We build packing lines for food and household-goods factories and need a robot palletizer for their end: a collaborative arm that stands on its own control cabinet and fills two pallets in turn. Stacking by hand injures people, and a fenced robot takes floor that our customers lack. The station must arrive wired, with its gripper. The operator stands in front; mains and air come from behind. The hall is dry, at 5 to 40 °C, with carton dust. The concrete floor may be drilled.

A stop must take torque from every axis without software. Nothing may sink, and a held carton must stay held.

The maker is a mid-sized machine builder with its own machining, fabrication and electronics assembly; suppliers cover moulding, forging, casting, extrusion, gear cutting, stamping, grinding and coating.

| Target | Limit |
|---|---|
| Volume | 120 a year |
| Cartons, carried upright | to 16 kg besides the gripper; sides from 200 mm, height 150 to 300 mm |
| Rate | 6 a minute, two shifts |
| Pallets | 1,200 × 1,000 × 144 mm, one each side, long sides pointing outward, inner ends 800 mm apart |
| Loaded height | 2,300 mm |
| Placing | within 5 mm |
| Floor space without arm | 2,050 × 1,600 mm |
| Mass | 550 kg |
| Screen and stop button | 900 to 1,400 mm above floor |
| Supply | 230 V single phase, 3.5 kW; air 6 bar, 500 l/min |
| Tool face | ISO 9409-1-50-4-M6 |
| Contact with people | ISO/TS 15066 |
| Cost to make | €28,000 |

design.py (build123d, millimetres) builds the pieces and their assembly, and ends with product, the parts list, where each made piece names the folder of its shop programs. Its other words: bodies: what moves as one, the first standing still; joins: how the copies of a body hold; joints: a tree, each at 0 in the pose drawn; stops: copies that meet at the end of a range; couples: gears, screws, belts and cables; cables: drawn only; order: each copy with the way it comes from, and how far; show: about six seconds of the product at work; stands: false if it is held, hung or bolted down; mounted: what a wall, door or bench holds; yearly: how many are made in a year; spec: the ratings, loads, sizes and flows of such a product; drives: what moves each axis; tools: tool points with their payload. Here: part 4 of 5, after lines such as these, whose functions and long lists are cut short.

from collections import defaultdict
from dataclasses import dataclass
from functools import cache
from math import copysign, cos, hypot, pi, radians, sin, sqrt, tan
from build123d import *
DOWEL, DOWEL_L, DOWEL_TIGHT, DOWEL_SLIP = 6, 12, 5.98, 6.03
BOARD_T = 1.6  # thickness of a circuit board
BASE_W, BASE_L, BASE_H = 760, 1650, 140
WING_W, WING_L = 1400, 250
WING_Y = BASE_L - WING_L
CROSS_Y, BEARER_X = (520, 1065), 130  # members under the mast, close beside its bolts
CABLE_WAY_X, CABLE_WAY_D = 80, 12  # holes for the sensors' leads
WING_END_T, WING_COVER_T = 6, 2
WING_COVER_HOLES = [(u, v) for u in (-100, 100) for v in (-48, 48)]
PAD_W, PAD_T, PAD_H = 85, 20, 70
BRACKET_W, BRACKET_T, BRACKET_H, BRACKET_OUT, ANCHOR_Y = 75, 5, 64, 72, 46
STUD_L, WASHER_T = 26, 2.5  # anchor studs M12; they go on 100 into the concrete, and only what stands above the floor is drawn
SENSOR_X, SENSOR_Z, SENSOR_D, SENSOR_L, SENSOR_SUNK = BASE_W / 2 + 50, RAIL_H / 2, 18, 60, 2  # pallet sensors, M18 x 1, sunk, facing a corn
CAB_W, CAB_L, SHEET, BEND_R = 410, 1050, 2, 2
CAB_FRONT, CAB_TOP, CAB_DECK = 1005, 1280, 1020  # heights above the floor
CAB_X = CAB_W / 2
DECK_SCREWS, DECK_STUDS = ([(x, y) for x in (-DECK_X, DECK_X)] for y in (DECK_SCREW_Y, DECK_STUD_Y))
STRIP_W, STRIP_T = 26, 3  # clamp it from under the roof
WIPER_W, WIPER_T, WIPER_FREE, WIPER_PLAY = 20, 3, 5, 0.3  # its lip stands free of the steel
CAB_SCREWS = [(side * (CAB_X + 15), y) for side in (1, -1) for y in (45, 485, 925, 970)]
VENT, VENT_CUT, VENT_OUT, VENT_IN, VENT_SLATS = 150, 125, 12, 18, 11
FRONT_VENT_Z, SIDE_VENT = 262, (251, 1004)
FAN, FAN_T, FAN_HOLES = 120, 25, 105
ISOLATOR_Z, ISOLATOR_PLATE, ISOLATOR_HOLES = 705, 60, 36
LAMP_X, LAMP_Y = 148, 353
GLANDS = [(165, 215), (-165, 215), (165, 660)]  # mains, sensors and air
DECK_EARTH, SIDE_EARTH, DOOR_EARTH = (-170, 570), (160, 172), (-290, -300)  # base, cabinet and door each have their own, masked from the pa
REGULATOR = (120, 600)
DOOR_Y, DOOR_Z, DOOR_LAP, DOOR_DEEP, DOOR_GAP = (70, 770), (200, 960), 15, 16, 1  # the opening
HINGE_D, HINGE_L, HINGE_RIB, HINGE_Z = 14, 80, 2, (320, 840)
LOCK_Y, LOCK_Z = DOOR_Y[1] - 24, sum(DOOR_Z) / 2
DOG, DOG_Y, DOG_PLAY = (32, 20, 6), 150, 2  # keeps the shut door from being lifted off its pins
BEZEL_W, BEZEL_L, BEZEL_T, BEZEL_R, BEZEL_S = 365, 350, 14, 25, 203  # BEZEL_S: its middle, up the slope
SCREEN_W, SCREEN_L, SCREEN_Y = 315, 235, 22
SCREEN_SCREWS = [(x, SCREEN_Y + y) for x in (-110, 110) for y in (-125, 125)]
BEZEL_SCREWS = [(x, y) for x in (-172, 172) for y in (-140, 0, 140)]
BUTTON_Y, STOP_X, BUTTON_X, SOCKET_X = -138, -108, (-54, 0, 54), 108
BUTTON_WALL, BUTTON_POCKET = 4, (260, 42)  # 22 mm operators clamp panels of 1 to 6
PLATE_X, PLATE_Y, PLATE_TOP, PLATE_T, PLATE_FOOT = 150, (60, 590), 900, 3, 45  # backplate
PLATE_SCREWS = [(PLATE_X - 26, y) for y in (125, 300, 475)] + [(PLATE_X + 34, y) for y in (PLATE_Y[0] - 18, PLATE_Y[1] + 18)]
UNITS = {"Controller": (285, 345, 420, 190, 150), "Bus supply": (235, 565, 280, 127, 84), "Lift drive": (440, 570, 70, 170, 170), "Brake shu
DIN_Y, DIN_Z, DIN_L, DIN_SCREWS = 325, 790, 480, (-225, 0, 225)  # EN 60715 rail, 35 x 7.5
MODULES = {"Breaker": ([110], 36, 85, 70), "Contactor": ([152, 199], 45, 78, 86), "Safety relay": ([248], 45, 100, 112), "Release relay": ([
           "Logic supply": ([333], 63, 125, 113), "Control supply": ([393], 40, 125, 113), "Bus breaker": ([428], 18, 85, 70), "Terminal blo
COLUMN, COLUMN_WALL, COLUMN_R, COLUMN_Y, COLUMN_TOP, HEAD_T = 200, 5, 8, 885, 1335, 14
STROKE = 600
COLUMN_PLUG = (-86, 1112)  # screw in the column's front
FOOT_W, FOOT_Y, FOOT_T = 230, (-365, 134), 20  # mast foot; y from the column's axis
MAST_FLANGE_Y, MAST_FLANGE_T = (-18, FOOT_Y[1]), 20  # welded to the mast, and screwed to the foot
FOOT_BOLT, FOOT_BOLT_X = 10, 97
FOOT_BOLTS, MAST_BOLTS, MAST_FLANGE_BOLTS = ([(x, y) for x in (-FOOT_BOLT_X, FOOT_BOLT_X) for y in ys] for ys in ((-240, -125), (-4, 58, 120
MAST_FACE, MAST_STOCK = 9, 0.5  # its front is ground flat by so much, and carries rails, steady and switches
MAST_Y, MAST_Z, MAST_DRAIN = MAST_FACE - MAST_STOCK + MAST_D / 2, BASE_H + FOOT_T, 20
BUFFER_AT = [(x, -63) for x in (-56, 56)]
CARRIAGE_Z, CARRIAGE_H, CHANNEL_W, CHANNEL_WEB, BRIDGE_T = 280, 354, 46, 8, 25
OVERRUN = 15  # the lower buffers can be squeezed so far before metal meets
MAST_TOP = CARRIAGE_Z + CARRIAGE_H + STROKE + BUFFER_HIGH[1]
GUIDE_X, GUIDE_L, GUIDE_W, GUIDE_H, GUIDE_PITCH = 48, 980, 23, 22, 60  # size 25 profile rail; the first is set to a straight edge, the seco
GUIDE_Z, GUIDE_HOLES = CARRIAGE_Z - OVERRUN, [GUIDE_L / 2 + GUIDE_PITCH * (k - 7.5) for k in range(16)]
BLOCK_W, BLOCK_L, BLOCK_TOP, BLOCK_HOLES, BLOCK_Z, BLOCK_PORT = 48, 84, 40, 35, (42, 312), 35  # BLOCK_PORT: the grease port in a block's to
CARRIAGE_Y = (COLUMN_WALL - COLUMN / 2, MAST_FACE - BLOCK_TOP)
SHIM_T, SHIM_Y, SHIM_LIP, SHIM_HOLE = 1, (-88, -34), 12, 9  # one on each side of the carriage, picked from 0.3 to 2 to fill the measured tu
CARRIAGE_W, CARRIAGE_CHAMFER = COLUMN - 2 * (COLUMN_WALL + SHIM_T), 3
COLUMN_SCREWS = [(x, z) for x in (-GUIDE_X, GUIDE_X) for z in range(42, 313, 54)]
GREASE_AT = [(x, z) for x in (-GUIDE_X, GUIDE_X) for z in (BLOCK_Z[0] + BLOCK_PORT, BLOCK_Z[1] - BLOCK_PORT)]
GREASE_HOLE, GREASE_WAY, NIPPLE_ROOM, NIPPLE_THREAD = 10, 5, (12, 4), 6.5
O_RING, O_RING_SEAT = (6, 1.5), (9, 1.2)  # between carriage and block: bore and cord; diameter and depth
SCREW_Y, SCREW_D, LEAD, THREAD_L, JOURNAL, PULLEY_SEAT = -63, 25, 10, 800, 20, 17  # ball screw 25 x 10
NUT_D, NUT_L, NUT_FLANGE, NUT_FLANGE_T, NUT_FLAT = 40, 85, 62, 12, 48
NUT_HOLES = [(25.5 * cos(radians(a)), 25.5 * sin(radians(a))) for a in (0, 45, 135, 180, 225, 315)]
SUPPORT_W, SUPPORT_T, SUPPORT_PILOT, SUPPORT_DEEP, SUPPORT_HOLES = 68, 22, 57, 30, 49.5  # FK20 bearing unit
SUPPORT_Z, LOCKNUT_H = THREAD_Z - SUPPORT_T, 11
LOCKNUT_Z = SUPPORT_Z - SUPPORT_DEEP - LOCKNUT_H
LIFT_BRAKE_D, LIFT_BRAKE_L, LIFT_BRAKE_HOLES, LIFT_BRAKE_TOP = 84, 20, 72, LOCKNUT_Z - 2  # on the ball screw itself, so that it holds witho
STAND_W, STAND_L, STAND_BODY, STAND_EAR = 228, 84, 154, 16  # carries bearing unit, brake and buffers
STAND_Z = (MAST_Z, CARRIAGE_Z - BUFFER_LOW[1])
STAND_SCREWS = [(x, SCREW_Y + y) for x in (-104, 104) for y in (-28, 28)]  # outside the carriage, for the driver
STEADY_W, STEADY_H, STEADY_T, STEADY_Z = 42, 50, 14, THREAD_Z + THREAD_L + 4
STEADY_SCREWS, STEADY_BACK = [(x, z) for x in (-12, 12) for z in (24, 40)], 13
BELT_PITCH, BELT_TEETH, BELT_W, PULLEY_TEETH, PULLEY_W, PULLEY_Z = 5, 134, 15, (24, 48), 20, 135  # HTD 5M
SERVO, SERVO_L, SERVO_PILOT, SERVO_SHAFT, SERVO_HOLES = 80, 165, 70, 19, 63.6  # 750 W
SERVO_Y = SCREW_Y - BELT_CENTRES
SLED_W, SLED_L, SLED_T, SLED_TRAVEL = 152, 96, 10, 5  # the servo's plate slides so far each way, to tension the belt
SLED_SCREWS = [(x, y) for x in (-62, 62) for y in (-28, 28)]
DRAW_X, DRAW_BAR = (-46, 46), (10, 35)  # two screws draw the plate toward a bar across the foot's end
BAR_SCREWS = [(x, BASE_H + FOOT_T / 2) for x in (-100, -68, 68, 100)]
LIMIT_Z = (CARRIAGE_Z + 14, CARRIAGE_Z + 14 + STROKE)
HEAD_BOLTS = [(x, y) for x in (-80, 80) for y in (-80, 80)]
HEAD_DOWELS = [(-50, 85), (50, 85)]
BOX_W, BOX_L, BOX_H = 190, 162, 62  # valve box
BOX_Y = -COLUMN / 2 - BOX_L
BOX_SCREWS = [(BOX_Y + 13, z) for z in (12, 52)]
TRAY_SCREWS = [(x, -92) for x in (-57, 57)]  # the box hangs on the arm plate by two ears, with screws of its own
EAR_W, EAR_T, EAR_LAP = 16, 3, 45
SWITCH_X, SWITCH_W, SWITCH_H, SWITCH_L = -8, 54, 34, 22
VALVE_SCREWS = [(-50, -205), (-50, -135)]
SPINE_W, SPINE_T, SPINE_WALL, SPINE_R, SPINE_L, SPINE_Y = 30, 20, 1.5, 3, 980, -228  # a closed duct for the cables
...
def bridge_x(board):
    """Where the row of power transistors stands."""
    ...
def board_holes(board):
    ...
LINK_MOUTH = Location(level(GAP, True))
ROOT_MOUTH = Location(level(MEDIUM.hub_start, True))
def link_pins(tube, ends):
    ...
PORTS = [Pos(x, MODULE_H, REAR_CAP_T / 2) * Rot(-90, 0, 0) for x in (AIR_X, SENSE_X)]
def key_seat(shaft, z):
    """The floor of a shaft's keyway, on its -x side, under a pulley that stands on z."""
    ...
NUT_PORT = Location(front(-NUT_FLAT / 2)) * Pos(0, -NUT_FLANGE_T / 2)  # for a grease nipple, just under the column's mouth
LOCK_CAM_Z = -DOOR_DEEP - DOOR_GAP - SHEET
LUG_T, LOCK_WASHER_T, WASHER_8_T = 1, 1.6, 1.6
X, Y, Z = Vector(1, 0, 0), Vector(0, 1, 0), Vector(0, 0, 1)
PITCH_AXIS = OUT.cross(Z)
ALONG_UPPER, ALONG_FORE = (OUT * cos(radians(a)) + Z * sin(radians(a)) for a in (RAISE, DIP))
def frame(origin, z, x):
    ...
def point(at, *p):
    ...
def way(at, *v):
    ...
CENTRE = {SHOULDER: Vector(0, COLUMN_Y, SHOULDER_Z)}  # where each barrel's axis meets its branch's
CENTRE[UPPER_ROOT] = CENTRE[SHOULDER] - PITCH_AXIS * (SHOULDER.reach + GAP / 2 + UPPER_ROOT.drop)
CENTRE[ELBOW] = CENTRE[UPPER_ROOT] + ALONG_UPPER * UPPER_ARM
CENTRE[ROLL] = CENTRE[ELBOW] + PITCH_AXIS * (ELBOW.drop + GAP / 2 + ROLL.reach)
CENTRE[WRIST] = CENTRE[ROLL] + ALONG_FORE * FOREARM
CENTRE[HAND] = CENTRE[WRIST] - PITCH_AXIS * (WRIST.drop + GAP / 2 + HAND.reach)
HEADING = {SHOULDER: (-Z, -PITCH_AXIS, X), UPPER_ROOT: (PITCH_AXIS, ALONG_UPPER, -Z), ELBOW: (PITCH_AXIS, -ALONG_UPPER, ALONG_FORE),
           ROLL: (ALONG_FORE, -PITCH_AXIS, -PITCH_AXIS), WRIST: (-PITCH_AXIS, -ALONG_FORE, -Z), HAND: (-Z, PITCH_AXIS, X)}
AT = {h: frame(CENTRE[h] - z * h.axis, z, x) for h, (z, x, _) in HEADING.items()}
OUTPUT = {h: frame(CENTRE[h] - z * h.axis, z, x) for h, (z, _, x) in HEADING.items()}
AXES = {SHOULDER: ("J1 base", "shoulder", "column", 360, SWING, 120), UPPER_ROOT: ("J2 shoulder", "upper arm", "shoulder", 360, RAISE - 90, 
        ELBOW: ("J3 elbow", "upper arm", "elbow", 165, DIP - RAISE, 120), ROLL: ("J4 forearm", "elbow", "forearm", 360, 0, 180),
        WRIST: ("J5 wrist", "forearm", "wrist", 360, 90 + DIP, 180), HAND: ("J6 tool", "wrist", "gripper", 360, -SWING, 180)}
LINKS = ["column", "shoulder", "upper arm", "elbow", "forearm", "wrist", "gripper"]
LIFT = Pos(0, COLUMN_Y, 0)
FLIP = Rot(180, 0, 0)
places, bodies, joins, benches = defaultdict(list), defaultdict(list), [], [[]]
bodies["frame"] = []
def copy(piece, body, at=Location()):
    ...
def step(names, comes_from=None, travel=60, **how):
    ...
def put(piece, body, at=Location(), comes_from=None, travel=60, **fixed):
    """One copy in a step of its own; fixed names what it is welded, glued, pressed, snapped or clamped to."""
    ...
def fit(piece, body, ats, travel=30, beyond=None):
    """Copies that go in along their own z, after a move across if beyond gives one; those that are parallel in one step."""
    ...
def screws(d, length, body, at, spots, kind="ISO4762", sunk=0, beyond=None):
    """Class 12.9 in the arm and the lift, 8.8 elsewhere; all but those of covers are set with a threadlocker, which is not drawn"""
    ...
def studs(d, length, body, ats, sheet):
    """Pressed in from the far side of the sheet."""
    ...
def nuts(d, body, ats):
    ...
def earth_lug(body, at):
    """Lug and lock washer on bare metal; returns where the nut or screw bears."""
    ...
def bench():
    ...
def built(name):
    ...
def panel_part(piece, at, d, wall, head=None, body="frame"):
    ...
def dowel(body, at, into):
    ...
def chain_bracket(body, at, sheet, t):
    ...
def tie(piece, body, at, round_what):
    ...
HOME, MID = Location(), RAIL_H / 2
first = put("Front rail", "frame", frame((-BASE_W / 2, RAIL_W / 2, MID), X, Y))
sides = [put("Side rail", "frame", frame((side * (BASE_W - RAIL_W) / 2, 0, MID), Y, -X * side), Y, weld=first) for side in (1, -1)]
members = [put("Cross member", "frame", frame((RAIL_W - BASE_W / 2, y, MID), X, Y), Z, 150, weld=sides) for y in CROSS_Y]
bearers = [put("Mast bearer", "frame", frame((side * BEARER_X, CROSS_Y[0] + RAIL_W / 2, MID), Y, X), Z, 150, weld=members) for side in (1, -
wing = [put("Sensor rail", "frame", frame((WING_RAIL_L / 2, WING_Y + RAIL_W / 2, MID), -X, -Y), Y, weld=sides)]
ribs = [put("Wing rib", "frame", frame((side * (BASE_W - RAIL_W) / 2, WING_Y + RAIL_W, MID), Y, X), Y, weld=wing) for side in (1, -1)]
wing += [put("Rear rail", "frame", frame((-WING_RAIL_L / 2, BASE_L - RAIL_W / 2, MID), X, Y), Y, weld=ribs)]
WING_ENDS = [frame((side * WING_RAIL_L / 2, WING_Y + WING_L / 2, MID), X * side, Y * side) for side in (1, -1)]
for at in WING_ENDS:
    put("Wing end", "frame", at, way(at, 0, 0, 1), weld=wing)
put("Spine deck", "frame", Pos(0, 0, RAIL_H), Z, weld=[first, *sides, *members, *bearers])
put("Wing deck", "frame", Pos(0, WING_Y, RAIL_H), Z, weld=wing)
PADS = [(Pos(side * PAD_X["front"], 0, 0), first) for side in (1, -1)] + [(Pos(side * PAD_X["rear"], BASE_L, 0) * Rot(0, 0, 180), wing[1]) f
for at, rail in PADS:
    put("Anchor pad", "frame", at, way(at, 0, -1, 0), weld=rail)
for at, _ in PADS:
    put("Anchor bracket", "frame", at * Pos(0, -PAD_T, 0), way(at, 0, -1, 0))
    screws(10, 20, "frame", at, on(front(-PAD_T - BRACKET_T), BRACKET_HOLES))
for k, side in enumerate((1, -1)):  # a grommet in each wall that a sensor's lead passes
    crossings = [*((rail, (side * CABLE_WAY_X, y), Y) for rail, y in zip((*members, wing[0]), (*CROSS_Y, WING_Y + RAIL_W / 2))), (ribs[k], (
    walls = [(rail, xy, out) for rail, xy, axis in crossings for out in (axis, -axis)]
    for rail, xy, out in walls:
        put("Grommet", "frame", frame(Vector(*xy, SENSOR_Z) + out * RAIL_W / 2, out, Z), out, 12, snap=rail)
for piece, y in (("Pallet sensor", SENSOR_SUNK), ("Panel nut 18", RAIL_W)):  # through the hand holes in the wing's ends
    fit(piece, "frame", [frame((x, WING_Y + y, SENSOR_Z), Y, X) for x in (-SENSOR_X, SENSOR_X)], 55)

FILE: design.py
for at in WING_ENDS:
    fit("Wing cover", "frame", [at * Pos(0, 0, WING_END_T)])
    screws(6, 8, "frame", at, on(level(WING_END_T + WING_COVER_T), WING_COVER_HOLES), "ISO7380")

# ---- lift
SCREW_AT, SERVO_AT, CARRIAGE_AT = LIFT * Pos(0, SCREW_Y, 0), LIFT * Pos(0, SERVO_Y, MAST_Z + SLED_T), LIFT * Pos(0, 0, CARRIAGE_Z)
bench()
put("Mast", "frame", LIFT)
put("Mast flange", "frame", LIFT, -Z, weld="Mast-1")
put("Mast cap", "frame", LIFT, Z, weld="Mast-1")
put("Mast foot", "frame", LIFT, -Z)
screws(FOOT_BOLT, 35, "frame", LIFT, on(level(MAST_Z + MAST_FLANGE_T), MAST_FLANGE_BOLTS))
put("Tension bar", "frame", LIFT, -Y)
screws(6, 20, "frame", LIFT, on(front(FOOT_Y[0] - DRAW_BAR[0]), BAR_SCREWS))
fit("Limit switch", "frame", [LIFT * p for p in on(front(MAST_FACE), [(0, z) for z in LIMIT_Z])])
screws(4, 16, "frame", LIFT, on(front(MAST_FACE - 8), [(x, z) for x in (-13, 13) for z in LIMIT_Z]))
for x in (-GUIDE_X, GUIDE_X):
    at = LIFT * Pos(x, MAST_FACE, GUIDE_Z)
    step([copy("Guide rail", "frame", at), *(copy("Guide block", "column", at * Pos(0, 0, OVERRUN + z) * Rot(0, turn, 0)) for z, turn in zip(BLOCK_Z, (0, 180)))], -Y)
    screws(6, 20, "frame", at, on(front(9 - GUIDE_H), [(0, z) for z in GUIDE_HOLES[8:]]))
    screws(6, 20, "frame", at, on(front(9 - GUIDE_H), [(0, z) for z in GUIDE_HOLES[:8]]))
    benches[-1][-1]["aside"] = {name: (0, 0, STROKE) for name in bodies["column"][-2:]}


def pulley(piece, body, y, bore):
    at = LIFT * Pos(0, y, PULLEY_Z)
    put(f"{piece} key", body, at * Location(key_seat(bore, 0)), -X, 15)
    put(piece, body, at, -Z)
    screws(5, 6, body, at, radial(bore / 2 + 5, PULLEY_W / 2, 1), "ISO4026")


LIFT_BRAKE_AT = SCREW_AT * Pos(0, 0, LIFT_BRAKE_TOP)
bench()
blocks = len(bodies["column"])
put("Carriage", "column", CARRIAGE_AT)
step([copy("Ball screw", "ball screw", SCREW_AT), copy("Ball nut", "column", SCREW_AT * Pos(0, 0, CARRIAGE_Z))], -Z, 850)
screws(6, 25, "column", SCREW_AT, under(CARRIAGE_Z - NUT_FLANGE_T, NUT_HOLES))
fit("Grease nipple", "column", [CARRIAGE_AT * p for p in on(front(CARRIAGE_Y[0] + NIPPLE_ROOM[1]), GREASE_AT)] + [SCREW_AT * Pos(0, 0, CARRIAGE_Z) * NUT_PORT])
# The bearing unit is clamped on the screw first, with its locknut in the open. The stand follows, and is screwed to it with the carriage wound up.
step([copy("Screw support", "frame", SCREW_AT * Pos(0, 0, SUPPORT_Z)), copy("Support inner rings", "ball screw", SCREW_AT * Pos(0, 0, SUPPORT_Z))], -Z, 130)
put("Locknut", "ball screw", SCREW_AT * Pos(0, 0, LOCKNUT_Z), -Z, 70)
put("Bearing stand", "frame", LIFT, -Z, 160)
wound_up = {name: (0, 0, STROKE) for name in bodies["column"][blocks:]}
screws(6, 25, "frame", SCREW_AT, on(level(SUPPORT_Z + 12), square(SUPPORT_HOLES)), sunk=SUPPORT_T - 12)
benches[-1][-1]["aside"] = wound_up
fit("Lower buffer", "frame", [LIFT * p for p in on(level(STAND_Z[1]), BUFFER_AT)])
benches[-1][-1]["aside"] = wound_up
fit("O-ring", "column", [CARRIAGE_AT * p * Pos(0, 0, -O_RING_SEAT[1] / 2) for p in GREASE_PORTS], 10)
step([copy("Lift brake key", "ball screw", LIFT_BRAKE_AT * Location(key_seat(PULLEY_SEAT, -LIFT_BRAKE_L)))], path=[(-15, 0, 0), (0, 0, -60)])
step([copy("Lift brake", "frame", LIFT_BRAKE_AT), copy("Lift brake disc", "ball screw", LIFT_BRAKE_AT)], -Z)
screws(4, 30, "frame", LIFT_BRAKE_AT, under(-LIFT_BRAKE_L, ring(LIFT_BRAKE_HOLES / 2, 3)))
pulley("Screw pulley", "ball screw", SCREW_Y, PULLEY_SEAT)
step(built("carriage with screw"), path=[(0, 0, 2), (0, -12, 0), (0, 0, 90), (0, -150, 0)])
screws(6, 40, "column", CARRIAGE_AT, on(front(CARRIAGE_Y[1] - BLOCK_GRIP), BLOCK_SCREWS))
fit("Washer M8", "frame", [LIFT * p for p in on(level(STAND_Z[0] + STAND_EAR), STAND_SCREWS)])
screws(8, 30, "frame", LIFT, on(level(STAND_Z[0] + STAND_EAR + WASHER_8_T), STAND_SCREWS))
step([copy("Steady bearing inner", "ball screw", SCREW_AT * Pos(0, 0, STEADY_Z)), copy("Steady bearing outer", "frame", SCREW_AT * Pos(0, 0, STEADY_Z))], Z, 20)
joins.append(["Steady bearing inner-1", "Ball screw-1", "press"])
put("Screw steady", "frame", LIFT * Pos(0, 0, STEADY_Z), Z, 30)
screws(6, 20, "frame", LIFT * Pos(0, 0, STEADY_Z), on(front(MAST_FACE - STEADY_BACK), STEADY_SCREWS))
fit("Upper buffer", "frame", [LIFT * p for p in under(MAST_TOP, BUFFER_AT)])
step(built("mast"), Z, 100)
screws(FOOT_BOLT, 30, "frame", LIFT, on(level(MAST_Z), FOOT_BOLTS))
screws(FOOT_BOLT, 50, "frame", LIFT, on(level(MAST_Z + MAST_FLANGE_T), MAST_BOLTS))
bench()
put("Servo plate", "frame", SERVO_AT * Pos(0, 0, -SLED_T))
step([copy("Servo", "frame", SERVO_AT), copy("Servo shaft", "servo shaft", SERVO_AT)], Z)
screws(6, 16, "frame", SERVO_AT, on(level(8), square(SERVO_HOLES)))
pulley("Servo pulley", "servo shaft", SERVO_Y, SERVO_SHAFT)
step(built("servo"), Z, 60)
# The belt is endless: it is looped under both pulleys through the open belt way, with the servo's plate slid back, and then drawn taut
step([copy("Belt", "frame", SCREW_AT * Pos(0, 0, PULLEY_Z + (PULLEY_W - BELT_W) / 2))], in_place="wound")
screws(5, 30, "frame", LIFT, on(front(FOOT_Y[0] - DRAW_BAR[0]), [(x, MAST_Z + SLED_T / 2) for x in DRAW_X]))
fit("Washer M8", "frame", [SERVO_AT * p for p in on(level(0), SLED_SCREWS)])
screws(8, 25, "frame", SERVO_AT, on(level(WASHER_8_T), SLED_SCREWS))
for side in (1, -1):
    put("Column shim", "column", CARRIAGE_AT * Pos(side * CARRIAGE_W / 2, sum(SHIM_Y) / 2) * Rot(0, 0, 90 - 90 * side), X * side)
HEAD_AT = LIFT * Pos(0, 0, COLUMN_TOP)
bench()
put("Column", "column", LIFT)
put("Column head", "column", HEAD_AT * Pos(0, 0, -HEAD_T), Z, weld="Column-1")
put("Spine stay", "column", LIFT, -Y, weld="Column-1")
chain_bracket("column", LIFT * frame((0, SPINE_Y - CHAIN_OUT, CHAIN_END), Y, -X), "Spine stay-1", STAY_T)

for at in on(level(0), HEAD_DOWELS):
    dowel("column", HEAD_AT * at, "Column head-1")
step(built("column"), Z, 1100)
screws(6, 20, "column", CARRIAGE_AT, on(front(-COLUMN / 2), COLUMN_SCREWS) + side_screws(COLUMN), "ISO10642")


# ---- electrics
def on_plate(y, z):
    return frame((PLATE_X, y, z), -X, -Y)


bench()
put("Backplate", "frame")
HUNG = [(name, on_plate(*UNITS[name][:2]), unit_ears(name), 2) for name in UNITS] + [("Mounting rail", on_plate(DIN_Y, DIN_Z), [(u, 0) for u in DIN_SCREWS], 1)]
studs(5, 10, "frame", [at * p for _, at, holes, _ in HUNG for p in on(level(-PLATE_T), holes)], "Backplate-1")
for name, at, holes, ear in HUNG:
    fit(name, "frame", [at])
    nuts(5, "frame", [at * p for p in on(level(ear), holes)])
for name, (ys, *_) in MODULES.items():
    for y in ys:
        put(name, "frame", on_plate(y, DIN_Z), -X, snap="Mounting rail-1")
step(built("electrics"), Z)
for spots, side in ((PLATE_SCREWS[:3], -1), (PLATE_SCREWS[3:], 1)):
    screws(8, 12, "frame", HOME, on(level(BASE_H + PLATE_T), spots), beyond=X * side * 600)
DECK_LUG = Pos(*DECK_EARTH, BASE_H) * Rot(0, 0, 90)
screws(6, 10, "frame", HOME, [earth_lug("frame", DECK_LUG)], "ISO7380")

# ---- cabinet: TIG welded and ground
PANEL, FRONT, REAR = Location(SLOPE_PLANE), Location(front(0)), frame((0, CAB_L, 0), Y, -X)
HINGE_AT = (-CAB_X - HINGE_D / 2 - HINGE_RIB, DOOR_Y[0] - DOOR_LAP - HINGE_D / 2 - HINGE_RIB)
DOOR_AT = frame((-CAB_X - DOOR_GAP - DOOR_DEEP, sum(DOOR_Y) / 2, sum(DOOR_Z) / 2), X, Y)
LOCK_AT = frame((-CAB_X - DOOR_GAP - DOOR_DEEP, LOCK_Y, LOCK_Z), -X, Y)
bench()
put("Cabinet roof", "frame")
walls = [put(name, "frame", HOME, X * side, weld="Cabinet roof-1") for name, side in (("Right side", 1), ("Left side", -1))]
put("Cabinet front", "frame", HOME, -Y, weld=["Cabinet roof-1", *walls])
put("Cabinet rear", "frame", HOME, Y, weld=["Cabinet roof-1", *walls])
for z in HINGE_Z:
    put("Hinge pin half", "frame", Pos(*HINGE_AT, z), -X, weld="Left side-1")
SIDE_LUG, DOOR_LUG = frame((SHEET - CAB_X, *SIDE_EARTH), X, -Y), DOOR_AT * Pos(*DOOR_EARTH, SHEET) * Rot(0, 0, 90)
studs(6, 12, "frame", [SIDE_LUG * Pos(0, 0, -SHEET)], "Left side-1")
nuts(6, "frame", [earth_lug("frame", SIDE_LUG)])
chain_bracket("frame", frame((CAB_X - SHEET, COLUMN_Y + SPINE_Y, CHAIN_START), -X, -Y), "Right side-1", SHEET)
bench()
put("Bezel", "frame", PANEL)
put("Touch panel", "frame", PANEL * Pos(0, SCREEN_Y, 0), -SLOPE_PLANE.z_dir)
screws(4, 10, "frame", PANEL, under(-2, SCREEN_SCREWS))
panel_part("Stop body", PANEL * Pos(STOP_X, BUTTON_Y, BEZEL_T), 22, BUTTON_WALL, "Stop head")
panel_part("USB socket", PANEL * Pos(SOCKET_X, BUTTON_Y, BEZEL_T), 22, BUTTON_WALL)
for x in BUTTON_X:
    panel_part("Push button", PANEL * Pos(x, BUTTON_Y, BEZEL_T), 19, BUTTON_WALL)
step(built("panel"), SLOPE_PLANE.z_dir)
screws(4, 10, "frame", PANEL, under(-SHEET, BEZEL_SCREWS))
for x in (-LAMP_X, LAMP_X):
    panel_part("Lamp base", Pos(x, LAMP_Y, CAB_TOP), 22, SHEET, "Lamp dome")
SIDE_VENT_AT = Location(Plane.YZ.offset(CAB_X)) * Pos(*SIDE_VENT)
put("Vent", "frame", FRONT * Pos(0, FRONT_VENT_Z), -Y, snap="Cabinet front-1")
put("Vent", "frame", SIDE_VENT_AT, X, snap="Right side-1")
put("Fan", "frame", SIDE_VENT_AT * Pos(0, 0, -VENT_IN - FAN_T), -X)
screws(4, 35, "frame", SIDE_VENT_AT, under(-VENT_IN - FAN_T, square(FAN_HOLES)))
ISOLATOR_AT = FRONT * Pos(0, ISOLATOR_Z)
put("Isolator", "frame", ISOLATOR_AT, Y)
put("Isolator base", "frame", ISOLATOR_AT, -Y)
screws(4, 20, "frame", ISOLATOR_AT, on(level(7), square(ISOLATOR_HOLES)), "ISO10642")
put("Isolator plate", "frame", ISOLATOR_AT, -Y)
put("Isolator knob", "frame", ISOLATOR_AT, -Y, press="Isolator-1")  # turns with the switch's shaft; switches and buttons are drawn without their travel
for x, z in GLANDS:
    panel_part("Gland", REAR * Pos(-x, z), 20, SHEET)
put("Air regulator", "frame", REAR * Pos(-REGULATOR[0], REGULATOR[1]), Y)
screws(5, 10, "frame", REAR * Pos(-REGULATOR[0], REGULATOR[1]), under(-SHEET, [(-14, 0), (14, 0)]))
bench()
put("Deck cover", "frame", Pos(0, 0, CAB_DECK))
studs(4, 12, "frame", under(CAB_DECK + SHEET, DECK_STUDS), "Deck cover-1")
for name, y in (("Wiper", 0), ("Spine wiper", SPINE_Y)):
    put(name, "frame", LIFT * Pos(0, y, CAB_DECK - WIPER_T), -Z, glue="Deck cover-1")
step(built("deck cover"), Z)
STRIP_Z = CAB_DECK - SHEET - STRIP_T
for at in under(STRIP_Z, DECK_SCREWS):
    bench()
    put("Clinch nut", "frame", at, -Z, 10, press=put("Clamp strip", "frame", Pos(at.position.X, 0, STRIP_Z)))
    step(built(f"clamp strip {len(places['Clamp strip'])}"), path=[-Z * 60, -X * at.position.X, -Z * (CAB_DECK - BASE_H)])
nuts(4, "frame", under(STRIP_Z, DECK_STUDS))  # left slack, so that the cover floats while the cabinet comes down over the column
bench()
put("Door", "door", DOOR_AT)
for z in HINGE_Z:
    put("Hinge socket half", "door", Pos(*HINGE_AT, z) * Rot(0, 0, 90), -Y, weld="Door-1")
put("Door dog", "door", Pos(DOOR_AT.position.X + SHEET, DOG_Y, DOOR_Z[1] - DOG_PLAY), X, weld="Door-1")
put("Door seal", "door", DOOR_AT * Pos(0, 0, SHEET), X, glue="Door-1")
studs(6, 12, "door", [DOOR_LUG * Pos(0, 0, -SHEET)], "Door-1")
nuts(6, "door", [earth_lug("door", DOOR_LUG)])
step([copy("Lock body", "door", LOCK_AT), copy("Lock plug", "lock", LOCK_AT)], -X)
fit("Panel nut 19", "door", [LOCK_AT * Pos(0, 0, -SHEET) * FLIP])
step(built("door"), path=[(0, 0, 32), (-60, 0, 0)], turn={"at": (*HINGE_AT, HINGE_Z[0]), "axis": (0, 0, 1), "angle": 90})
step([copy("Lock cam", "lock", LOCK_AT)], path=[X * 40, -Z * 500])
screws(5, 10, "lock", LOCK_AT, under(LOCK_CAM_Z - 3, [(0, 0)]), sunk=28, beyond=-Z * 500)
step(built("cabinet"), Z, 1250)
screws(6, 10, "frame", HOME, on(level(BASE_H + SHEET), CAB_SCREWS), "ISO7380")
screws(4, 10, "frame", HOME, on(level(CAB_DECK + SHEET), DECK_SCREWS), "ISO7380")  # clamp the cover where the column has set it; its two nuts are tightened through the door
screws(4, 6, "column", LIFT, on(front(-COLUMN / 2), [COLUMN_PLUG]), "ISO7380")

# ---- arm foot and valve box
FOOT_AT = BOX_AT = HEAD_AT * Pos(0, 0, ARM_PLATE_T)
SOCKET_AT = FOOT_AT * Location(Plane.YZ.offset(SOCKET_X_FACE)) * Pos(0, SOCKET_Z)
INLET_AT, SIGNAL_AT = (FOOT_AT * p for p in on(front(-SOCKET_X_FACE), [(x, FOOT_CABLE_Z) for x in (INLET_X, SIGNAL_X)]))
bench()
put("Arm plate", "column", HEAD_AT)
dowel("column", FOOT_AT * Pos(*FOOT_DOWEL), "Arm plate-1")
put("Arm foot", "column", FOOT_AT, Z)
FOOT_LUG = FOOT_AT * Pos(*FOOT_EARTH, FOOT_FLOOR) * Rot(0, 0, 180)
screws(6, 16, "column", HOME, [earth_lug("column", FOOT_LUG)])
screws(8, 20, "column", HEAD_AT, under(8.5, ring(FOOT_PCD / 2, 8, 22.5)))
fit("Service socket", "column", [SOCKET_AT])
screws(4, 8, "column", SOCKET_AT, on(level(4), SOCKET_HOLES))
fit("Arm socket", "column", [INLET_AT])
screws(3, 6, "column", INLET_AT, on(level(3), square(INLET_HOLES)))
fit("Signal socket", "column", [SIGNAL_AT])
step(built("arm foot"), Z)
fit("Hardened washer M12", "column", [FOOT_AT * p for p in on(level(CORNER_H), HEAD_BOLTS)])
screws(12, 55, "column", FOOT_AT, on(level(CORNER_H + WASHER_T), HEAD_BOLTS))  # class 10.9 at 90 N m: 45 kN, or 140 MPa on the plate
bench()
put("Valve tray", "column", BOX_AT)
for turn in (0, 180):
    put("Tray ear", "column", BOX_AT * Pos(0, 0, CORNER_H + EAR_T / 2) * Rot(0, turn, 0), Z, weld="Valve tray-1")
put("Cable spine", "column", LIFT * Pos(0, SPINE_Y, 0), -Z, weld="Valve tray-1")
studs(4, 10, "column", [BOX_AT * p for p in on(level(0), VALVE_SCREWS)], "Valve tray-1")
for side in (1, -1):
    for y, z in BOX_SCREWS:
        put("Clinch nut", "column", BOX_AT * frame((side * (BOX_W / 2 - 2 * SHEET), y, z), -X * side, Y), -X * side, 10, press="Valve tray-1")
put("Tray grommet", "column", BOX_AT * Pos(TRAY_HOLE_X, SPINE_Y, SHEET), Z, 12, snap="Valve tray-1")
put("Spine bush", "column", BOX_AT * Pos(0, SPINE_Y, SHEET), Z, 15, press="Cable spine-1")
put("Spine bush", "column", BOX_AT * Pos(0, SPINE_Y, -SPINE_L) * FLIP, -Z, 15, press="Cable spine-1")
put("Air valve", "column", BOX_AT * Pos(VALVE_SCREWS[0][0], sum(p[1] for p in VALVE_SCREWS) / 2, SHEET), Z)
nuts(4, "column", [BOX_AT * p for p in on(level(SHEET + 4), VALVE_SCREWS)])
put("Vacuum switch", "column", BOX_AT * Location(front(BOX_Y)) * Pos(SWITCH_X, BOX_H / 2), -Y, snap="Valve tray-1")
step(built("valve box"), Z, 700)
screws(5, 12, "column", BOX_AT, on(level(CORNER_H + EAR_T), TRAY_SCREWS))
for name, at in (("Arm plug", INLET_AT), ("Signal plug", SIGNAL_AT)):
    step([copy(name, "column", at)], path=[-Y * 15, Z * 60])
for z in SPINE_TIES:
    tie("Spine tie", "column", LIFT * Pos(0, SPINE_Y, z), "Cable spine-1")
put("Valve cover", "column", BOX_AT, Z, 70)
for side in (1, -1):
    screws(4, 6, "column", BOX_AT, [Pos(side * BOX_W / 2, y, z) * Rot(0, side * 90, 0) for y, z in BOX_SCREWS], "ISO7380")


# ---- joints
def hold_leads(piece, s, body, at, seat):
    """A bush, set with silicone that peels for service, and its tie."""
    bush = put(piece, body, at, way(at, 0, 0, 1), 20, glue=seat)
    tie(f"{s.board[0]} lead tie", body, at * Pos(0, 0, TONGUE_H / 2), bush)


def mouth_of(h):
    return AT[h] * Location(branch_plane(h, h.reach))


def joint_module(h):
    """Housing, drive, hub and cap of one joint, built on the bench. Its zero, with the hub's pin opposite the branch, is stored on its board there."""
    s, n, at, out = h.size, h.size.name, AT[h], OUTPUT[h]
    joint, link, driven = AXES[h][:3]
    rotor, z = f"{joint} rotor", way(at, 0, 0, 1)
    bench()
    housing = put(f"{h.name} housing", link, at)
    bench()
    case = put(f"{n} motor case", link, at)
    put(f"{n} wave spring", link, at * Pos(0, 0, s.case_rear + 2), z, 120)
    put(f"{n} stator", link, at, z, 105, glue=case)
    bench()
    gear = [copy(f"{n} reducer", link, at), copy(f"{n} reducer output", driven, out), copy(f"{n} wave generator", rotor, at)]
    step(gear)
    shaft = put(f"{n} rotor shaft", rotor, at, -z)
    screws(s.wave[5], s.wave[6], rotor, at, under(s.wave[3] - wave_grip(s), ring(s.wave[4] / 2, 6)))
    put(f"{n} rotor", rotor, at * Pos(0, 0, s.stack_rear - 2), -z, 90, glue=shaft)
    rings = [copy(f"{n} bearing {part}", body, at * Pos(0, 0, s.end_wall - s.bearing[3])) for part, body in (("inner", rotor), ("outer", link))]
    step(rings, -z)
    joins.append([rings[0], shaft, "press"])
    step(built(f"{joint} gear and rotor"), z, 140)
    brake = [copy(f"{n} brake", link, at), copy(f"{n} brake disc", rotor, at)]
    step(brake, -z)
    screws(s.brake[3], s.brake[4], link, at, under(s.brake_rear, ring(s.brake[2] / 2, 3, 60)))
    put(f"{n} motor code ring", rotor, at, -z, glue=shaft)  # shuts the brake's hub in on its flats
    step(built(f"{joint} drive"), z, 190)
    screws(s.flange[3], s.flange[4], link, at, on(level(s.flange[1]), s.flange_holes))
    bench()
    hub = put("Tool flange" if h is HAND else f"{n} hub", driven, out)
    put("Diamond pin", driven, out * Pos(*s.output_dowel, s.output[1]) * FLIP, -z, 20, press=hub)  # pressed while the hub lies bare on the anvil; the pilot centres, the pin only clocks
    if h is HAND:
        dowel(driven, out * Pos(FLANGE_PCD / 2, 0, FLANGE_FACE), hub)
    tube = put(f"{n} output tube", driven, out, -z, glue=hub)
    step(built(f"{joint} hub"), z, 220)
    grip, length = (FLANGE_GRIP, 20) if h is HAND else (s.hub[1], s.output[5])
    screws(s.output[4], length, driven, out, on(level(s.output[1] + grip), output_holes(s)))
    put(f"{n} output code ring", driven, out, -z, glue=tube)  # a medium retainer, which lets go when the hub is drawn for service
    bench()
    plate = put(f"{n} end plate", link, at)
    put(f"{n} encoder reader", link, at, z)
    screws(3, 6, link, at, on(level(s.reader), s.reader_holes))
    fit("Standoff", link, [at * p for p in under(s.plate_back, board_holes(s.board))])
    step(built(f"{joint} end plate"), -z, 100)
    screws(3, 10, link, at, under(s.plate_back, s.plate_holes), "ISO10642")
    rings = [copy(f"{n} tube bearing {part}", body, at * Pos(0, 0, s.tube_bearing_rear)) for part, body in (("inner", driven), ("outer", link))]
    step(rings, -z)
    joins.append([rings[0], tube, "press"])
    put("Gap pad", link, at * Pos(bridge_x(s.board) + 1, 0, s.plate_back - STANDOFF / 2), -z, glue=plate)
    board = put(f"{s.board[0]} drive board", link, at * Pos(0, 0, s.drive_board) * FLIP, -z, 100)
    screws(3, 5, link, at, under(s.drive_board - BOARD_T, board_holes(s.board)))
    if h is not HAND:  # the leads are held at both ends of the output tube, and twist between them
        hold_leads(f"{n} tube bush", s, driven, out * Pos(0, 0, s.hub_end + 5), tube)
        hold_leads(f"{s.board[0]} board bush", s, link, at * Pos(0, 0, s.drive_board - BOARD_T) * Rot(0, 0, BOARD_BUSH_TURN) * FLIP, board)
    put(f"{n} cap gasket", link, at * Location(seam_plane(s, h.seam, (GASKET_GAP - GASKET) / 2)), -z)
    put(f"{n} cap", link, at * Pos(0, 0, h.seam), -z, 80)
    screws(s.cap_screw, 2 * s.cap_screw + 2, link, at, [Pos(x - s.bulge, y, h.seam - x * tan(radians(SEAM)) - CAP_GRIP) * FLIP for x, y in s.cap_holes])
    if h.bolts:
        mouth, web = mouth_of(h), h.socket.hub[1]
        dowel(link, mouth * Pos(-h.bolts[0] / 2, 0), housing)
        [link_hub] = fit(f"{h.name} link hub", link, [mouth])
        screws(h.bolts[1], h.bolts[2], link, mouth, on(level(web), ring(h.bolts[0] / 2, 8, 22.5)))
        hold_leads(f"{n} tube bush", s, link, mouth * Pos(0, 0, web), link_hub)
    return built(joint)


def close_socket(s, body, mouth, band, width=None):
    """Radial screws into the hub, and the band stretched over them."""
    screws(s.hub[3], s.hub[4], body, mouth, radial_screws(s), "ISO10642")
    step([copy(band, body, mouth * Pos(0, 0, -(width or s.hub_l)))], in_place="opened")


def pin_link(body, at, tube, ends, fittings):
    pins = fit("Tube pin", body, [at * Pos(0, 0, ends[0]) * p * Pos(0, 0, -DOWEL_L) for p in link_pins(tube, ends)])
    joins.extend([pin, fittings[k // len(TUBE_PINS)], "press"] for k, pin in enumerate(pins))


def hang_joint(h):
    """A finished joint goes into the end of a link whose bond has cured."""
    step(joint_module(h), way(mouth_of(h), 0, 0, -1))
    close_socket(h.socket, AXES[h][1], mouth_of(h) * LINK_MOUTH, f"{h.name} link band")


UPPER_AT, FORE_AT = frame(CENTRE[UPPER_ROOT], ALONG_UPPER, -PITCH_AXIS), frame(CENTRE[ROLL], ALONG_FORE, -PITCH_AXIS)
step(joint_module(SHOULDER), Z)
close_socket(LARGE, "column", FOOT_AT * Pos(0, 0, FOOT_H), "Foot band", FOOT_BAND)
bench()
put("Shoulder cone", "upper arm", mouth_of(UPPER_ROOT))
put("Upper tube", "upper arm", UPPER_AT * Pos(0, 0, UPPER_TUBE_Z[0]), ALONG_UPPER, 80, glue="Shoulder cone-1")
put("Elbow flare", "upper arm", mouth_of(ELBOW), ALONG_UPPER, 80, glue="Upper tube-1")
pin_link("upper arm", UPPER_AT, UPPER_TUBE, UPPER_TUBE_Z, ("Shoulder cone-1", "Elbow flare-1"))
hang_joint(UPPER_ROOT)
hang_joint(ELBOW)
step(built("upper arm"), -PITCH_AXIS)
close_socket(LARGE, "shoulder", mouth_of(SHOULDER), "Large band")
step(joint_module(ROLL), PITCH_AXIS)
close_socket(MEDIUM, "elbow", mouth_of(ROLL), "Medium band")
bench()
put("Forearm root", "forearm", OUTPUT[ROLL])
put("Forearm tube", "forearm", OUTPUT[ROLL] * Pos(0, 0, FORE_TUBE_Z[0]), ALONG_FORE, 80, glue="Forearm root-1")
put("Wrist spigot", "forearm", mouth_of(WRIST), ALONG_FORE, 80, glue="Forearm tube-1")
pin_link("forearm", OUTPUT[ROLL], FORE_TUBE, FORE_TUBE_Z, ("Forearm root-1", "Wrist spigot-1"))
hang_joint(WRIST)
step(built("forearm"), ALONG_FORE)
close_socket(MEDIUM, "forearm", OUTPUT[ROLL] * ROOT_MOUTH, "Forearm band", MEDIUM.hub_l + ROOT_FLOOR)
step(joint_module(HAND), -PITCH_AXIS)
close_socket(SMALL, "wrist", mouth_of(HAND), "Small band")

# ---- gripper
STEM_AT = OUTPUT[HAND] * Pos(0, 0, FLANGE_FACE)
GRIP_AT = Pos(point(STEM_AT, 0, 0, STEM_L + STEM_BASE_T + GRIP_PLATE[2]))
fit("Stem", "gripper", [STEM_AT])
screws(6, 25, "gripper", STEM_AT, on(level(STEM_FLANGE_T), ring(FLANGE_PCD / 2, 4, 45)))
put("Stem base", "gripper", GRIP_AT * Pos(0, 0, GRIP_PLATE[2]), -Z)
screws(6, 16, "gripper", GRIP_AT, under(GRIP_PLATE[2], ring(STEM_PCD / 2, 4)), "ISO10642")
put("Gripper plate", "gripper", GRIP_AT, -Z)

for x, y in ring(STEM_BASE_PCD / 2, 6):
    screws(4, 12, "gripper", GRIP_AT, [Pos(x, y, GRIP_PLATE[2] + STEM_BASE_T)], beyond=Vector(x, y) * 6)
AIR_PORTS, SENSE_PORTS = [], []
for x in (-MODULE_X, MODULE_X):
    at = GRIP_AT * Pos(x, 0, -MODULE_H)
    bench()
    put("Gripper profile", "gripper", at)
    for cap, turn, t, length in (("Front cap", 0, FRONT_CAP_T, 16), ("Rear cap", 180, REAR_CAP_T, 25)):
        end = at * Rot(0, 0, turn) * Location(front(-MODULE_L / 2 - GASKET_GAP))
        fit("Module gasket", "gripper", [end * Pos(0, 0, -(GASKET + GASKET_GAP) / 2)])
        if turn:
            bench()
            put(cap, "gripper", end)
            put("Ejector", "gripper", end, -Y)
            screws(4, length, "gripper", end, on(level(t), [(u, EJECTOR_Z) for u in EJECTOR_SCREWS]))
            for piece, port, found in zip(("Push fitting", "Sense fitting"), PORTS, (AIR_PORTS, SENSE_PORTS)):
                found.append(end * port)
                fit(piece, "gripper", found[-1:])
            step(built(f"ejector cap {len(AIR_PORTS)}"), Y, 120)
        else:
            fit(cap, "gripper", [end])
        screws(4, length, "gripper", end, on(level(t), END_SCREWS))
    for cup in on(level(0), CUPS):
        step([copy("Cup nipple", "gripper", at * cup), copy("Suction cup", "gripper", at * cup)], -Z, 20)
    step(built(f"module {len(AIR_PORTS)}"), -Z)
    screws(4, 12, "gripper", at, on(level(MODULE_H + GRIP_PLATE[2]), MODULE_SCREWS))
for z in STEM_TIES:
    tie("Stem tie", "gripper", GRIP_AT * Pos(0, 0, z) * Rot(0, 0, 90), "Stem-1")
FORKS = {AIR_TUBE: GRIP_AT * Pos(0, 84, 52), SENSE_TUBE: GRIP_AT * Pos(0, 86, 67)}  # they hang in their tubes
for name, at in zip(("Air fork", "Sense fork"), FORKS.values()):
    put(name, "gripper", at, Y)

CLIPS = []
for name, link, at, tube, clamps in (("Upper", "upper arm", UPPER_AT, UPPER_TUBE, UPPER_CLAMPS), ("Forearm", "forearm", FORE_AT, FORE_TUBE, FORE_CLAMPS)):
    for along, angle in clamps:
        clamp_at = at * Pos(0, 0, along) * Rot(0, 0, angle)
        band = copy(f"{name} band clamp", link, clamp_at)
        step([band], in_place="opened")
        joins.append([band, f"{name} tube-1", "clamp"])
        put(f"{name} hose clip", link, clamp_at, way(clamp_at, 1, 0, 0), clamp=band)
        CLIPS.append((link, clamp_at * Pos(tube[0] / 2 + CLIP_OUT, 0)))
for name, z in (("Anchor stud", STUD_L), ("Anchor washer", BRACKET_T), ("Anchor nut", BRACKET_T + WASHER_T)):
    fit(name, "frame", [at * Pos(0, -PAD_T - ANCHOR_Y, z) for at, _ in PADS])

# ================================================================ joints and drives
joints = [{"name": "lift", "type": "slide", "on": "frame", "moves": "column", "at": (0, COLUMN_Y, CARRIAGE_Z), "axis": (0, 0, 1), "range": [0, STROKE]},
          {"name": "ball screw", "type": "hinge", "on": "frame", "moves": "ball screw", "at": point(SCREW_AT, 0, 0, MAST_Z), "axis": (0, 0, 1)},
          {"name": "servo shaft", "type": "hinge", "on": "frame", "moves": "servo shaft", "at": SERVO_AT.position, "axis": (0, 0, 1)},
          # The lock's plug turns half a turn, and its tumblers hold it at each end; its inside is not drawn
          {"name": "lock", "type": "hinge", "on": "door", "moves": "lock", "at": LOCK_AT.position, "axis": (1, 0, 0), "holds_by": ["Lock cam-1", "Left side-1"]},
          {"name": "door", "type": "hinge", "on": "frame", "moves": "door", "at": (*HINGE_AT, HINGE_Z[0]), "axis": (0, 0, 1), "range": [0, 180], "after": {"lock": 180}, "lifts_off": True, "holds_by": "hand"}]
couples = [{"follows": "ball screw", "drive": "lift", "ratio": -360 / LEAD, "between": ["Ball screw-1", "Ball nut-1"], "unit": True},
           {"follows": "servo shaft", "drive": "ball screw", "between": ["Servo pulley-1", "Screw pulley-1"], "belt": "Belt-1"}]
drives = [{"joint": "lift", "by": ["Servo-1", "Servo shaft-1"], "rated": 2700, "peak": 8000, "speed": 200, "brake": True}]
# J1 and J4 have the joints of J2 and J3 for their bearings' sake. Their drives limit the lasting and the peak torque, in N m, to spare foot, column and forearm.
TORQUE_LIMITS = {SHOULDER: (523, 1147), ROLL: (178, 459)}
# The ranges are those of the joints alone. On the column the controller stops J2 short of it, and the hose holds J1, J4 and J6 to half a turn each way
for k, h in enumerate(HOUSINGS):
    (joint, link, driven, each_way, now, speed), s, z, nth = AXES[h], h.size, HEADING[h][0], k % 2 + 1
    at = point(AT[h], 0, 0, s.gap)
    joints.append({"name": joint, "type": "hinge", "on": LINKS[k], "moves": LINKS[k + 1], "at": at, "axis": z, "range": [round(-each_way - now, 1), round(each_way - now, 1)]})
    joints.append({"name": f"{joint} rotor", "type": "hinge", "on": link, "moves": f"{joint} rotor", "at": at, "axis": z})
    couples.append({"follows": f"{joint} rotor", "drive": joint, "ratio": s.gear[1] * (1 if link == LINKS[k + 1] else -1), "between": [f"{s.name} wave generator-{nth}", f"{s.name} reducer output-{nth}"], "unit": True})
    lasting = s.gear[4] if h is UPPER_ROOT else s.gear[2]  # J2 makes short moves, and the controller keeps its motor under 800 rpm in the mean
    rated = min(lasting, int(s.motor_rating[0] * s.gear[1] * GEAR_EFFICIENCY))  # the reducer's or the motor's, whichever is less
    rated, peak = TORQUE_LIMITS.get(h, (rated, s.gear[3]))
    drives.append({"joint": joint, "by": [f"{s.name} stator-{nth}", f"{s.name} rotor-{nth}"], "rated": rated, "peak": peak, "speed": speed, "brake": True})

# ================================================================ cables and hoses
# Rails
#   230 V, 15 A at most: rear gland, isolator, 20 A breaker; from there to logic and control supply, and through both contactors to bus supply and lift drive.
#   Earth: isolator, terminal block, then a wire and a lug each for base, cabinet and door; the arm's cable takes it on to a lug in the arm's foot.
#   48 V bus, 25 A in the mean and 62 A for seconds (3000 W bus supply that limits its current): 32 A bus breaker, the controller's safety switch, its arm terminals,
#     drag chain, spine, the connector on the foot, then board to board on two cores of 4 mm2. Behind a 15 A fuse on J4's board it goes on to the wrist on 1.5 mm2.
#     The brake shunt hangs on the arm terminals, behind breaker and switch, so the arm keeps it in every stop; each board has a suppressor diode besides.
#   48 V control, 2 A (control supply): through the safety relay, or the release relay beside it, then with the CAN pair in the control lead from board to board; it returns on the bus's 0 V.
#     It alone feeds the joints' brakes, and their 12 V and 3.3 V. The last board's free control socket takes the terminator.
#   24 V, 10 A (logic supply, always on): controller, both relays, the lift drive's logic, touch panel, buttons, lamps, fan, sensors, air valve, vacuum switch, service socket.
#   24 V behind the safety relay, 1.5 A: both contactor coils, both channels of the lift drive's safe torque off, and both lift brakes (15 and 10 W, each with a varistor).
#   12 V and 3.3 V, 0.5 A: two step-down converters on each drive board, for gate drivers, controller and encoder.
# Loads
#   J1 to J6 motors: the bridge on the joint's own drive board (60 A and 100 A at peak on the large board, 6 and 12 A on the small), by the motor plug. At top speed the drives weaken the field.
#     The large plug has four pins for a phase, whose leads are drawn as one
#   J1 to J6 brakes: the board's brake switch, pulsed to 24 V, by the brake plug. Encoders: the board's encoder plug, by a flat cable.
#   Lift servo and its encoder: the lift drive, by two cables. Limit switches and pallet sensors: controller inputs.
#   The servo's brake and the brake on the ball screw: the lift drive's brake output, through two contacts of the safety relay in series, then a cable each.
#     If the servo's holding torque falls away, the belt has parted, and the drive lets the brakes close.
#   Emergency stop: two channels into the safety relay, which drops both contactors, the control rail, the lift drive's safe torque off and both lift brakes:
#     all seven axes lose their torque and all brakes close, without software; a descending lift stands within 25 mm. The air valve stays as it is.
#     The controller's safety board cuts the bus at once, ahead of the supply's capacitors. The first button is wired to the relay and resets it; the second starts the program.
#   Freeing a person: the third button, while it is held, pulls in the release relay through both contactors' mirror contacts. That relay gives back the control rail alone;
#     its own closed contact lies in the reset loop. Without the bus only J1, whose axis is plumb, lifts its brake, and the arm is swung aside by hand.
#     J2 to J6 bear weight: their boards lift a brake only with the bus up and the motor carrying, so they are guided by hand after a reset, and never sink.
#     The lift would fall if it were released. It is wound up against its closed brakes by the hexagon on the servo, behind the door: 7 N m, 5 mm a turn, with no power at all.
#   Fan, lamps and air valve: controller outputs. Vacuum switch and start button: controller inputs.
cables = []
BLUE, GREY, ORANGE, EARTH = "#1466d8 plastic", "grey rubber", "#e07818 rubber", "green rubber"


def cable(d, finish, *stops):
    """Through (body, point) or (body, point, direction); without a direction it runs on from the point before to the one after."""
    spots = [Vector(stop[1]) for stop in stops]
    legs = [(b - a).normalized() for a, b in zip(spots, spots[1:])]
    ways = [Vector(stop[2]) if len(stop) > 2 else legs[max(k - 1, 0)] + legs[min(k, len(legs) - 1)] for k, stop in enumerate(stops)]
    cables.append({"d": d, "finish": finish, "through": [[stop[0], p, w.normalized()] for stop, p, w in zip(stops, spots, ways)]})


def along(body, at, *points):
    """Stops in a frame: (x, y, z) or (x, y, z, dx, dy, dz)."""
    return [(body, point(at, *p[:3]), *([way(at, *p[3:])] if len(p) > 3 else [])) for p in points]


def fixed(*points):
    return along("frame", HOME, *points)


def back(stops):
    return [(*stop[:2], *(-w for w in stop[2:])) for stop in stops[::-1]]


def terminal(name, across=0, top=False, nth=0):
    """Out of a unit on the backplate, into the room behind the door."""
    if name in UNITS:
        y, z, _, height, depth = UNITS[name]
        x, z = PLATE_X - depth - 10, z + 20 - height / 2
    else:
        ys, _, height, depth = MODULES[name]
        x, y, z = PLATE_X - 0.7 * depth, ys[nth], DIN_Z + (height / 4 + 11) * (1 if top else -1)
    return fixed((x, y + across, z, -1, 0, 0), (-60, y + across, z, -1, 0, 0))


def link_up(d, finish, a, b):
    """A wire between two terminals, bowed toward the door."""
    span = b[-1][1] - a[-1][1]
    cable(d, finish, *a, ("frame", a[-1][1] + span / 2 - X * min(span.length / 2, 70), span), *back(b))


def behind(at, x, y, z, clear=40):
    """Out of the back of a part in a panel."""
    return along("frame", at, (x, y, -z, 0, 0, -1), (x, y, -z - clear, 0, 0, -1))


def to_terminal(d, finish, stops, end):
    cable(d, finish, *stops, ("frame", end[-1][1] - X * 45 + (stops[-1][1] - end[-1][1]).normalized() * 45), *back(end))


def through_gland(k):
    x, z = GLANDS[k]
    return fixed((x, CAB_L + 40, z, 0, -1, 0), (x, CAB_L - 30, z, 0, -1, 0))


# ---- in the cabinet
cable(10, "black rubber", *fixed((60, BASE_L, BASE_H + 6, 0, -1, 0), (140, 1300, BASE_H + 6, 0, -1, 0)), *through_gland(0), *fixed((150, 800, 165, 0, -1, 0), (138, 640, 165, 0, -1, 0), (138, 110, 165, 0, -1, 0), (120, 30, 260, 0, 0, 1), (12, 32, 600, 0, 0, 1), (12, 32, ISOLATOR_Z - 30, 0, 0, 1)))
to_terminal(8, "black rubber", fixed((0, 32, ISOLATOR_Z + 30, 0, 0, 1), (0, 32, ISOLATOR_Z + 70, 0, 0, 1)), terminal("Breaker", top=True))
for a, b in ((terminal("Breaker", -8), terminal("Logic supply", -15)), (terminal("Breaker"), terminal("Control supply")), (terminal("Breaker", 8), terminal("Contactor", 0, True)), (terminal("Contactor"), terminal("Contactor", 0, True, 1)),
             (terminal("Contactor", -12, nth=1), terminal("Bus supply", -110)), (terminal("Contactor", 12, nth=1), terminal("Lift drive", -18))):
    link_up(7, "black rubber", a, b)
for a, b in ((terminal("Bus supply", 100), terminal("Bus breaker", 0, True)), (terminal("Bus breaker"), terminal("Controller", -45)), (terminal("Bus supply", 60), terminal("Controller", -60))):
    link_up(7, "red rubber", a, b)
link_up(6, "red rubber", terminal("Controller", -93), terminal("Brake shunt"))
for relay, across in (("Safety relay", -6), ("Release relay", 6)):  # the control rail's two ways
    link_up(4, "red rubber", terminal("Control supply", across, True), terminal(relay, -7, True))
    link_up(4, "red rubber", terminal(relay, -6), terminal("Controller", across - 20))
for a, b in ((terminal("Logic supply", 15, True), terminal("Terminal block", -40, True)), (terminal("Terminal block", -40), terminal("Controller", 100)),
             (terminal("Terminal block", -20, True), terminal("Safety relay", 18, True)), (terminal("Terminal block", -20), terminal("Lift drive", -25)),
             (terminal("Safety relay", -18), terminal("Contactor", 15)), (terminal("Safety relay", -12), terminal("Contactor", 15, True, 1)),  # coils
             (terminal("Safety relay"), terminal("Lift drive", -12)),  # safe torque off, both channels
             (terminal("Lift drive", 25), terminal("Safety relay", 6)),  # brake output
             (terminal("Terminal block", -10, True), terminal("Contactor", -15, True)), (terminal("Contactor", -15), terminal("Contactor", -15, True, 1)),  # mirror contacts
             (terminal("Contactor", 19, nth=1), terminal("Release relay")), (terminal("Release relay", 7, True), terminal("Safety relay", 12, True)),
             (terminal("Lift drive", -6), terminal("Controller", 20))):
    link_up(4, BLUE, a, b)


def off_lug(body, at):
    return along(body, at, (-22, 0, 3, -1, 0, 0), (-40, 0, 10, -1, 0, 1))


# Earth: from the isolator's earth terminal to the terminal block, from there to base and cabinet, and from the cabinet's lug to the door.
to_terminal(4, EARTH, fixed((-14, 32, ISOLATOR_Z - 30, 0, 0, -1), (-30, 50, ISOLATOR_Z - 70, 0, 1, -1)), terminal("Terminal block", 25))
to_terminal(4, EARTH, [*off_lug("frame", DECK_LUG), *fixed((-160, 530, 400, 0, 0, 1))], terminal("Terminal block", 45))
to_terminal(4, EARTH, [*off_lug("frame", SIDE_LUG), *fixed((-165, 300, 400, 0, 0.4, 1))], terminal("Terminal block", 35))
cable(4, EARTH, *off_lug("frame", SIDE_LUG), *fixed((-150, 190, 200, 0, -1, 0.5), (-150, 115, 215, 0, 0, 1)), *back(off_lug("door", DOOR_LUG)))
to_terminal(5, GREY, behind(PANEL, STOP_X, BUTTON_Y, 48 - BEZEL_T), terminal("Safety relay", -16, True))
ends = (terminal("Safety relay", 3, True), terminal("Controller", -175), terminal("Release relay", 0, True), terminal("Controller", -145))  # reset, start, release, USB
for k, (x, end) in enumerate(zip((*BUTTON_X, SOCKET_X), ends)):
    to_terminal(4, GREY, [*behind(PANEL, x, BUTTON_Y, (36 if x == SOCKET_X else 38) - BEZEL_T), *fixed((-90 - 8 * k, 110, 900, 0, 0, -1))], end)
to_terminal(7, GREY, [*behind(PANEL, -60, SCREEN_Y, 42), *fixed((-150, 260, 900, 0, 0, -1))], terminal("Controller", -110))
for k, x in enumerate((-LAMP_X, LAMP_X)):
    to_terminal(4, GREY, [*behind(Pos(0, LAMP_Y, CAB_TOP), x, 0, 22), *fixed((-140, 380 + 10 * k, 960, 0, 0, -1))], terminal("Controller", 50 + 15 * k))
to_terminal(4, GREY, behind(SIDE_VENT_AT, 57, 32, VENT_IN + FAN_T), terminal("Controller", 80))
for d, finish, z, end in ((8, ORANGE, 113, terminal("Lift drive", 6)), (4, GREY, 127, terminal("Safety relay", 12)), (6, GREY, 141, terminal("Lift drive", 18))):  # power, brake, encoder
    to_terminal(d, finish, along("frame", SERVO_AT, (-SERVO / 2 - 22, 0, z, -1, 0, 0), (-SERVO / 2 - 50, 0, z, -1, 0, 0), (-160, -40, z + 50)), end)
to_terminal(4, GREY, along("frame", LIFT_BRAKE_AT, (0, -LIFT_BRAKE_D / 2, -10, 0, -1, 0), (-30, -80, -6, -1, 0, 0), (-135, -120, 10, 0, -1, 0), (-135, -300, 60, 0, -1, 1)), terminal("Safety relay", 18))
for k, z in enumerate(LIMIT_Z):
    down = along("frame", LIFT, (0, -4, z - 9, 0, 0, -1), (20.5, -4, z - 90, 0, 0, -1), (20.5, -4, 226, 0, 0, -1), (50, -8, 196, 1, 0, 0), (102, -8, 196, 1, 0, 0), (122, -30, 196, 0, -1, 0), (122, -350, 190, 0, -1, 0), (80, -390, 190, -1, 0, 0), (-60, -390, 190, -1, 0, 0)) if k else \
        along("frame", LIFT, (0, -4, z - 9, 0, 0, -1), (0, -4, 226, 0, 0, -1), (-30, -8, 196, -1, 0, 0), (-102, -8, 196, -1, 0, 0), (-122, -30, 196, 0, -1, 0), (-122, -340, 190, 0, -1, 0))
    to_terminal(3, GREY, down, terminal("Controller", 180 + 15 * k))
for k, side in enumerate((-1, 1)):  # pallet sensors: through the base's members and up the cable bay
    x = side * SENSOR_X
    to_terminal(4, GREY, fixed((x, WING_Y + SENSOR_SUNK + SENSOR_L, SENSOR_Z, 0, 1, 0), (x, WING_Y + 95, SENSOR_Z, 0, 1, 0), (x - side * 30, WING_Y + WING_L / 2, SENSOR_Z, -side, 0, 0), (side * 290, WING_Y + WING_L / 2, SENSOR_Z, -side, 0, 0),
                               (side * CABLE_WAY_X, WING_Y + 70, SENSOR_Z, 0, -1, 0), (side * CABLE_WAY_X, CROSS_Y[1], SENSOR_Z, 0, -1, 0), (side * CABLE_WAY_X, CROSS_Y[0] - 40, SENSOR_Z, 0, -1, 0), (-130 + 10 * k, 400, BASE_H, 0, 0, 1)), terminal("Controller", 135 + 15 * k))
to_terminal(6, GREY, [*fixed((40, BASE_L, BASE_H + 4, 0, -1, 0), (-120, 1300, BASE_H + 4, 0, -1, 0)), *through_gland(1), *fixed((-172, 620, 215, 0, -1, 0))], terminal("Controller", 165))  # the conveyor's carton sensor

# ---- up the column
CHAIN_X = CAB_X - SHEET - CHAIN_OUT


def chain(dx, dy, beyond=40):
    """Down the drag chain's fixed leg, round its loop and up to the spine's foot."""
    y = SPINE_Y + dy
    return along("frame", LIFT, (CHAIN_X - dx, y, CHAIN_START + beyond, 0, 0, -1), (CHAIN_X - dx, y, CHAIN_START, 0, 0, -1)) + along("column", LIFT, (dx, y, CHAIN_END, 0, 0, 1), (dx, y, CHAIN_END + beyond, 0, 0, 1))


def up_the_spine(dx, dy, top=COLUMN_TOP + ARM_PLATE_T + 4):
    return along("frame", LIFT, (CHAIN_X - dx - 50, SPINE_Y + dy, CHAIN_START + 110, 1, 0, 0)) + chain(dx, dy) + along("column", LIFT, (dx, SPINE_Y + dy, top, 0, 0, 1))


cable(CHAIN_D, "black plastic", *chain(0, 0, 12))
VALVE_X = VALVE_SCREWS[0][0] + 11
cable(5, GREY, *terminal("Controller", 120), *fixed((-130, 560, 520, 0, 0, 1), (20, 630, 725, 1, 0.2, 0)), *up_the_spine(2.5, 4.7), *along("column", BOX_AT, (-10, -196, 20), (VALVE_X, -184, 16, -1, 0, 0)))
cable(4, GREY, *along("column", BOX_AT, (VALVE_X, -194, 32, 1, 0, 0), (SWITCH_X - 14, BOX_Y + SWITCH_L, 32, 0, -1, 0)))
cable(4, GREY, *terminal("Controller", 110), *fixed((-120, 545, 520, 0, 0, 1), (20, 615, 720, 1, 0.2, 0)), *up_the_spine(2.5, -4.7),
      *along("column", BOX_AT, (6, -205, FOOT_CABLE_Z, 0.2, 1, 0)), *along("column", SIGNAL_AT, (0, 0, SIGNAL_PLUG_L + 15, 0, 0, -1), (0, 0, SIGNAL_PLUG_L, 0, 0, -1)))
cable(4, GREY, *along("column", SIGNAL_AT, (0, 0, -SIGNAL_TAIL, 0, 0, -1)), *along("column", FOOT_AT, (SOCKET_X_FACE - 20, 0, SOCKET_Z + 4, 1, 0, 0), (SOCKET_X_FACE, 0, SOCKET_Z + 4, 1, 0, 0)))
cable(AIR_TUBE, BLUE, *fixed((130, BASE_L + 60, 195), (20, 1520, BASE_H + 5, 0, -1, 0), (100, 1230, BASE_H + 5, 0.4, -1, 0), (150, 1110, 260, 0, 0, 1), (150, 1125, 400), (150, 1112, 540), (REGULATOR[0] + 21, CAB_L + 21, REGULATOR[1] - 5, -1, 0, 0)))
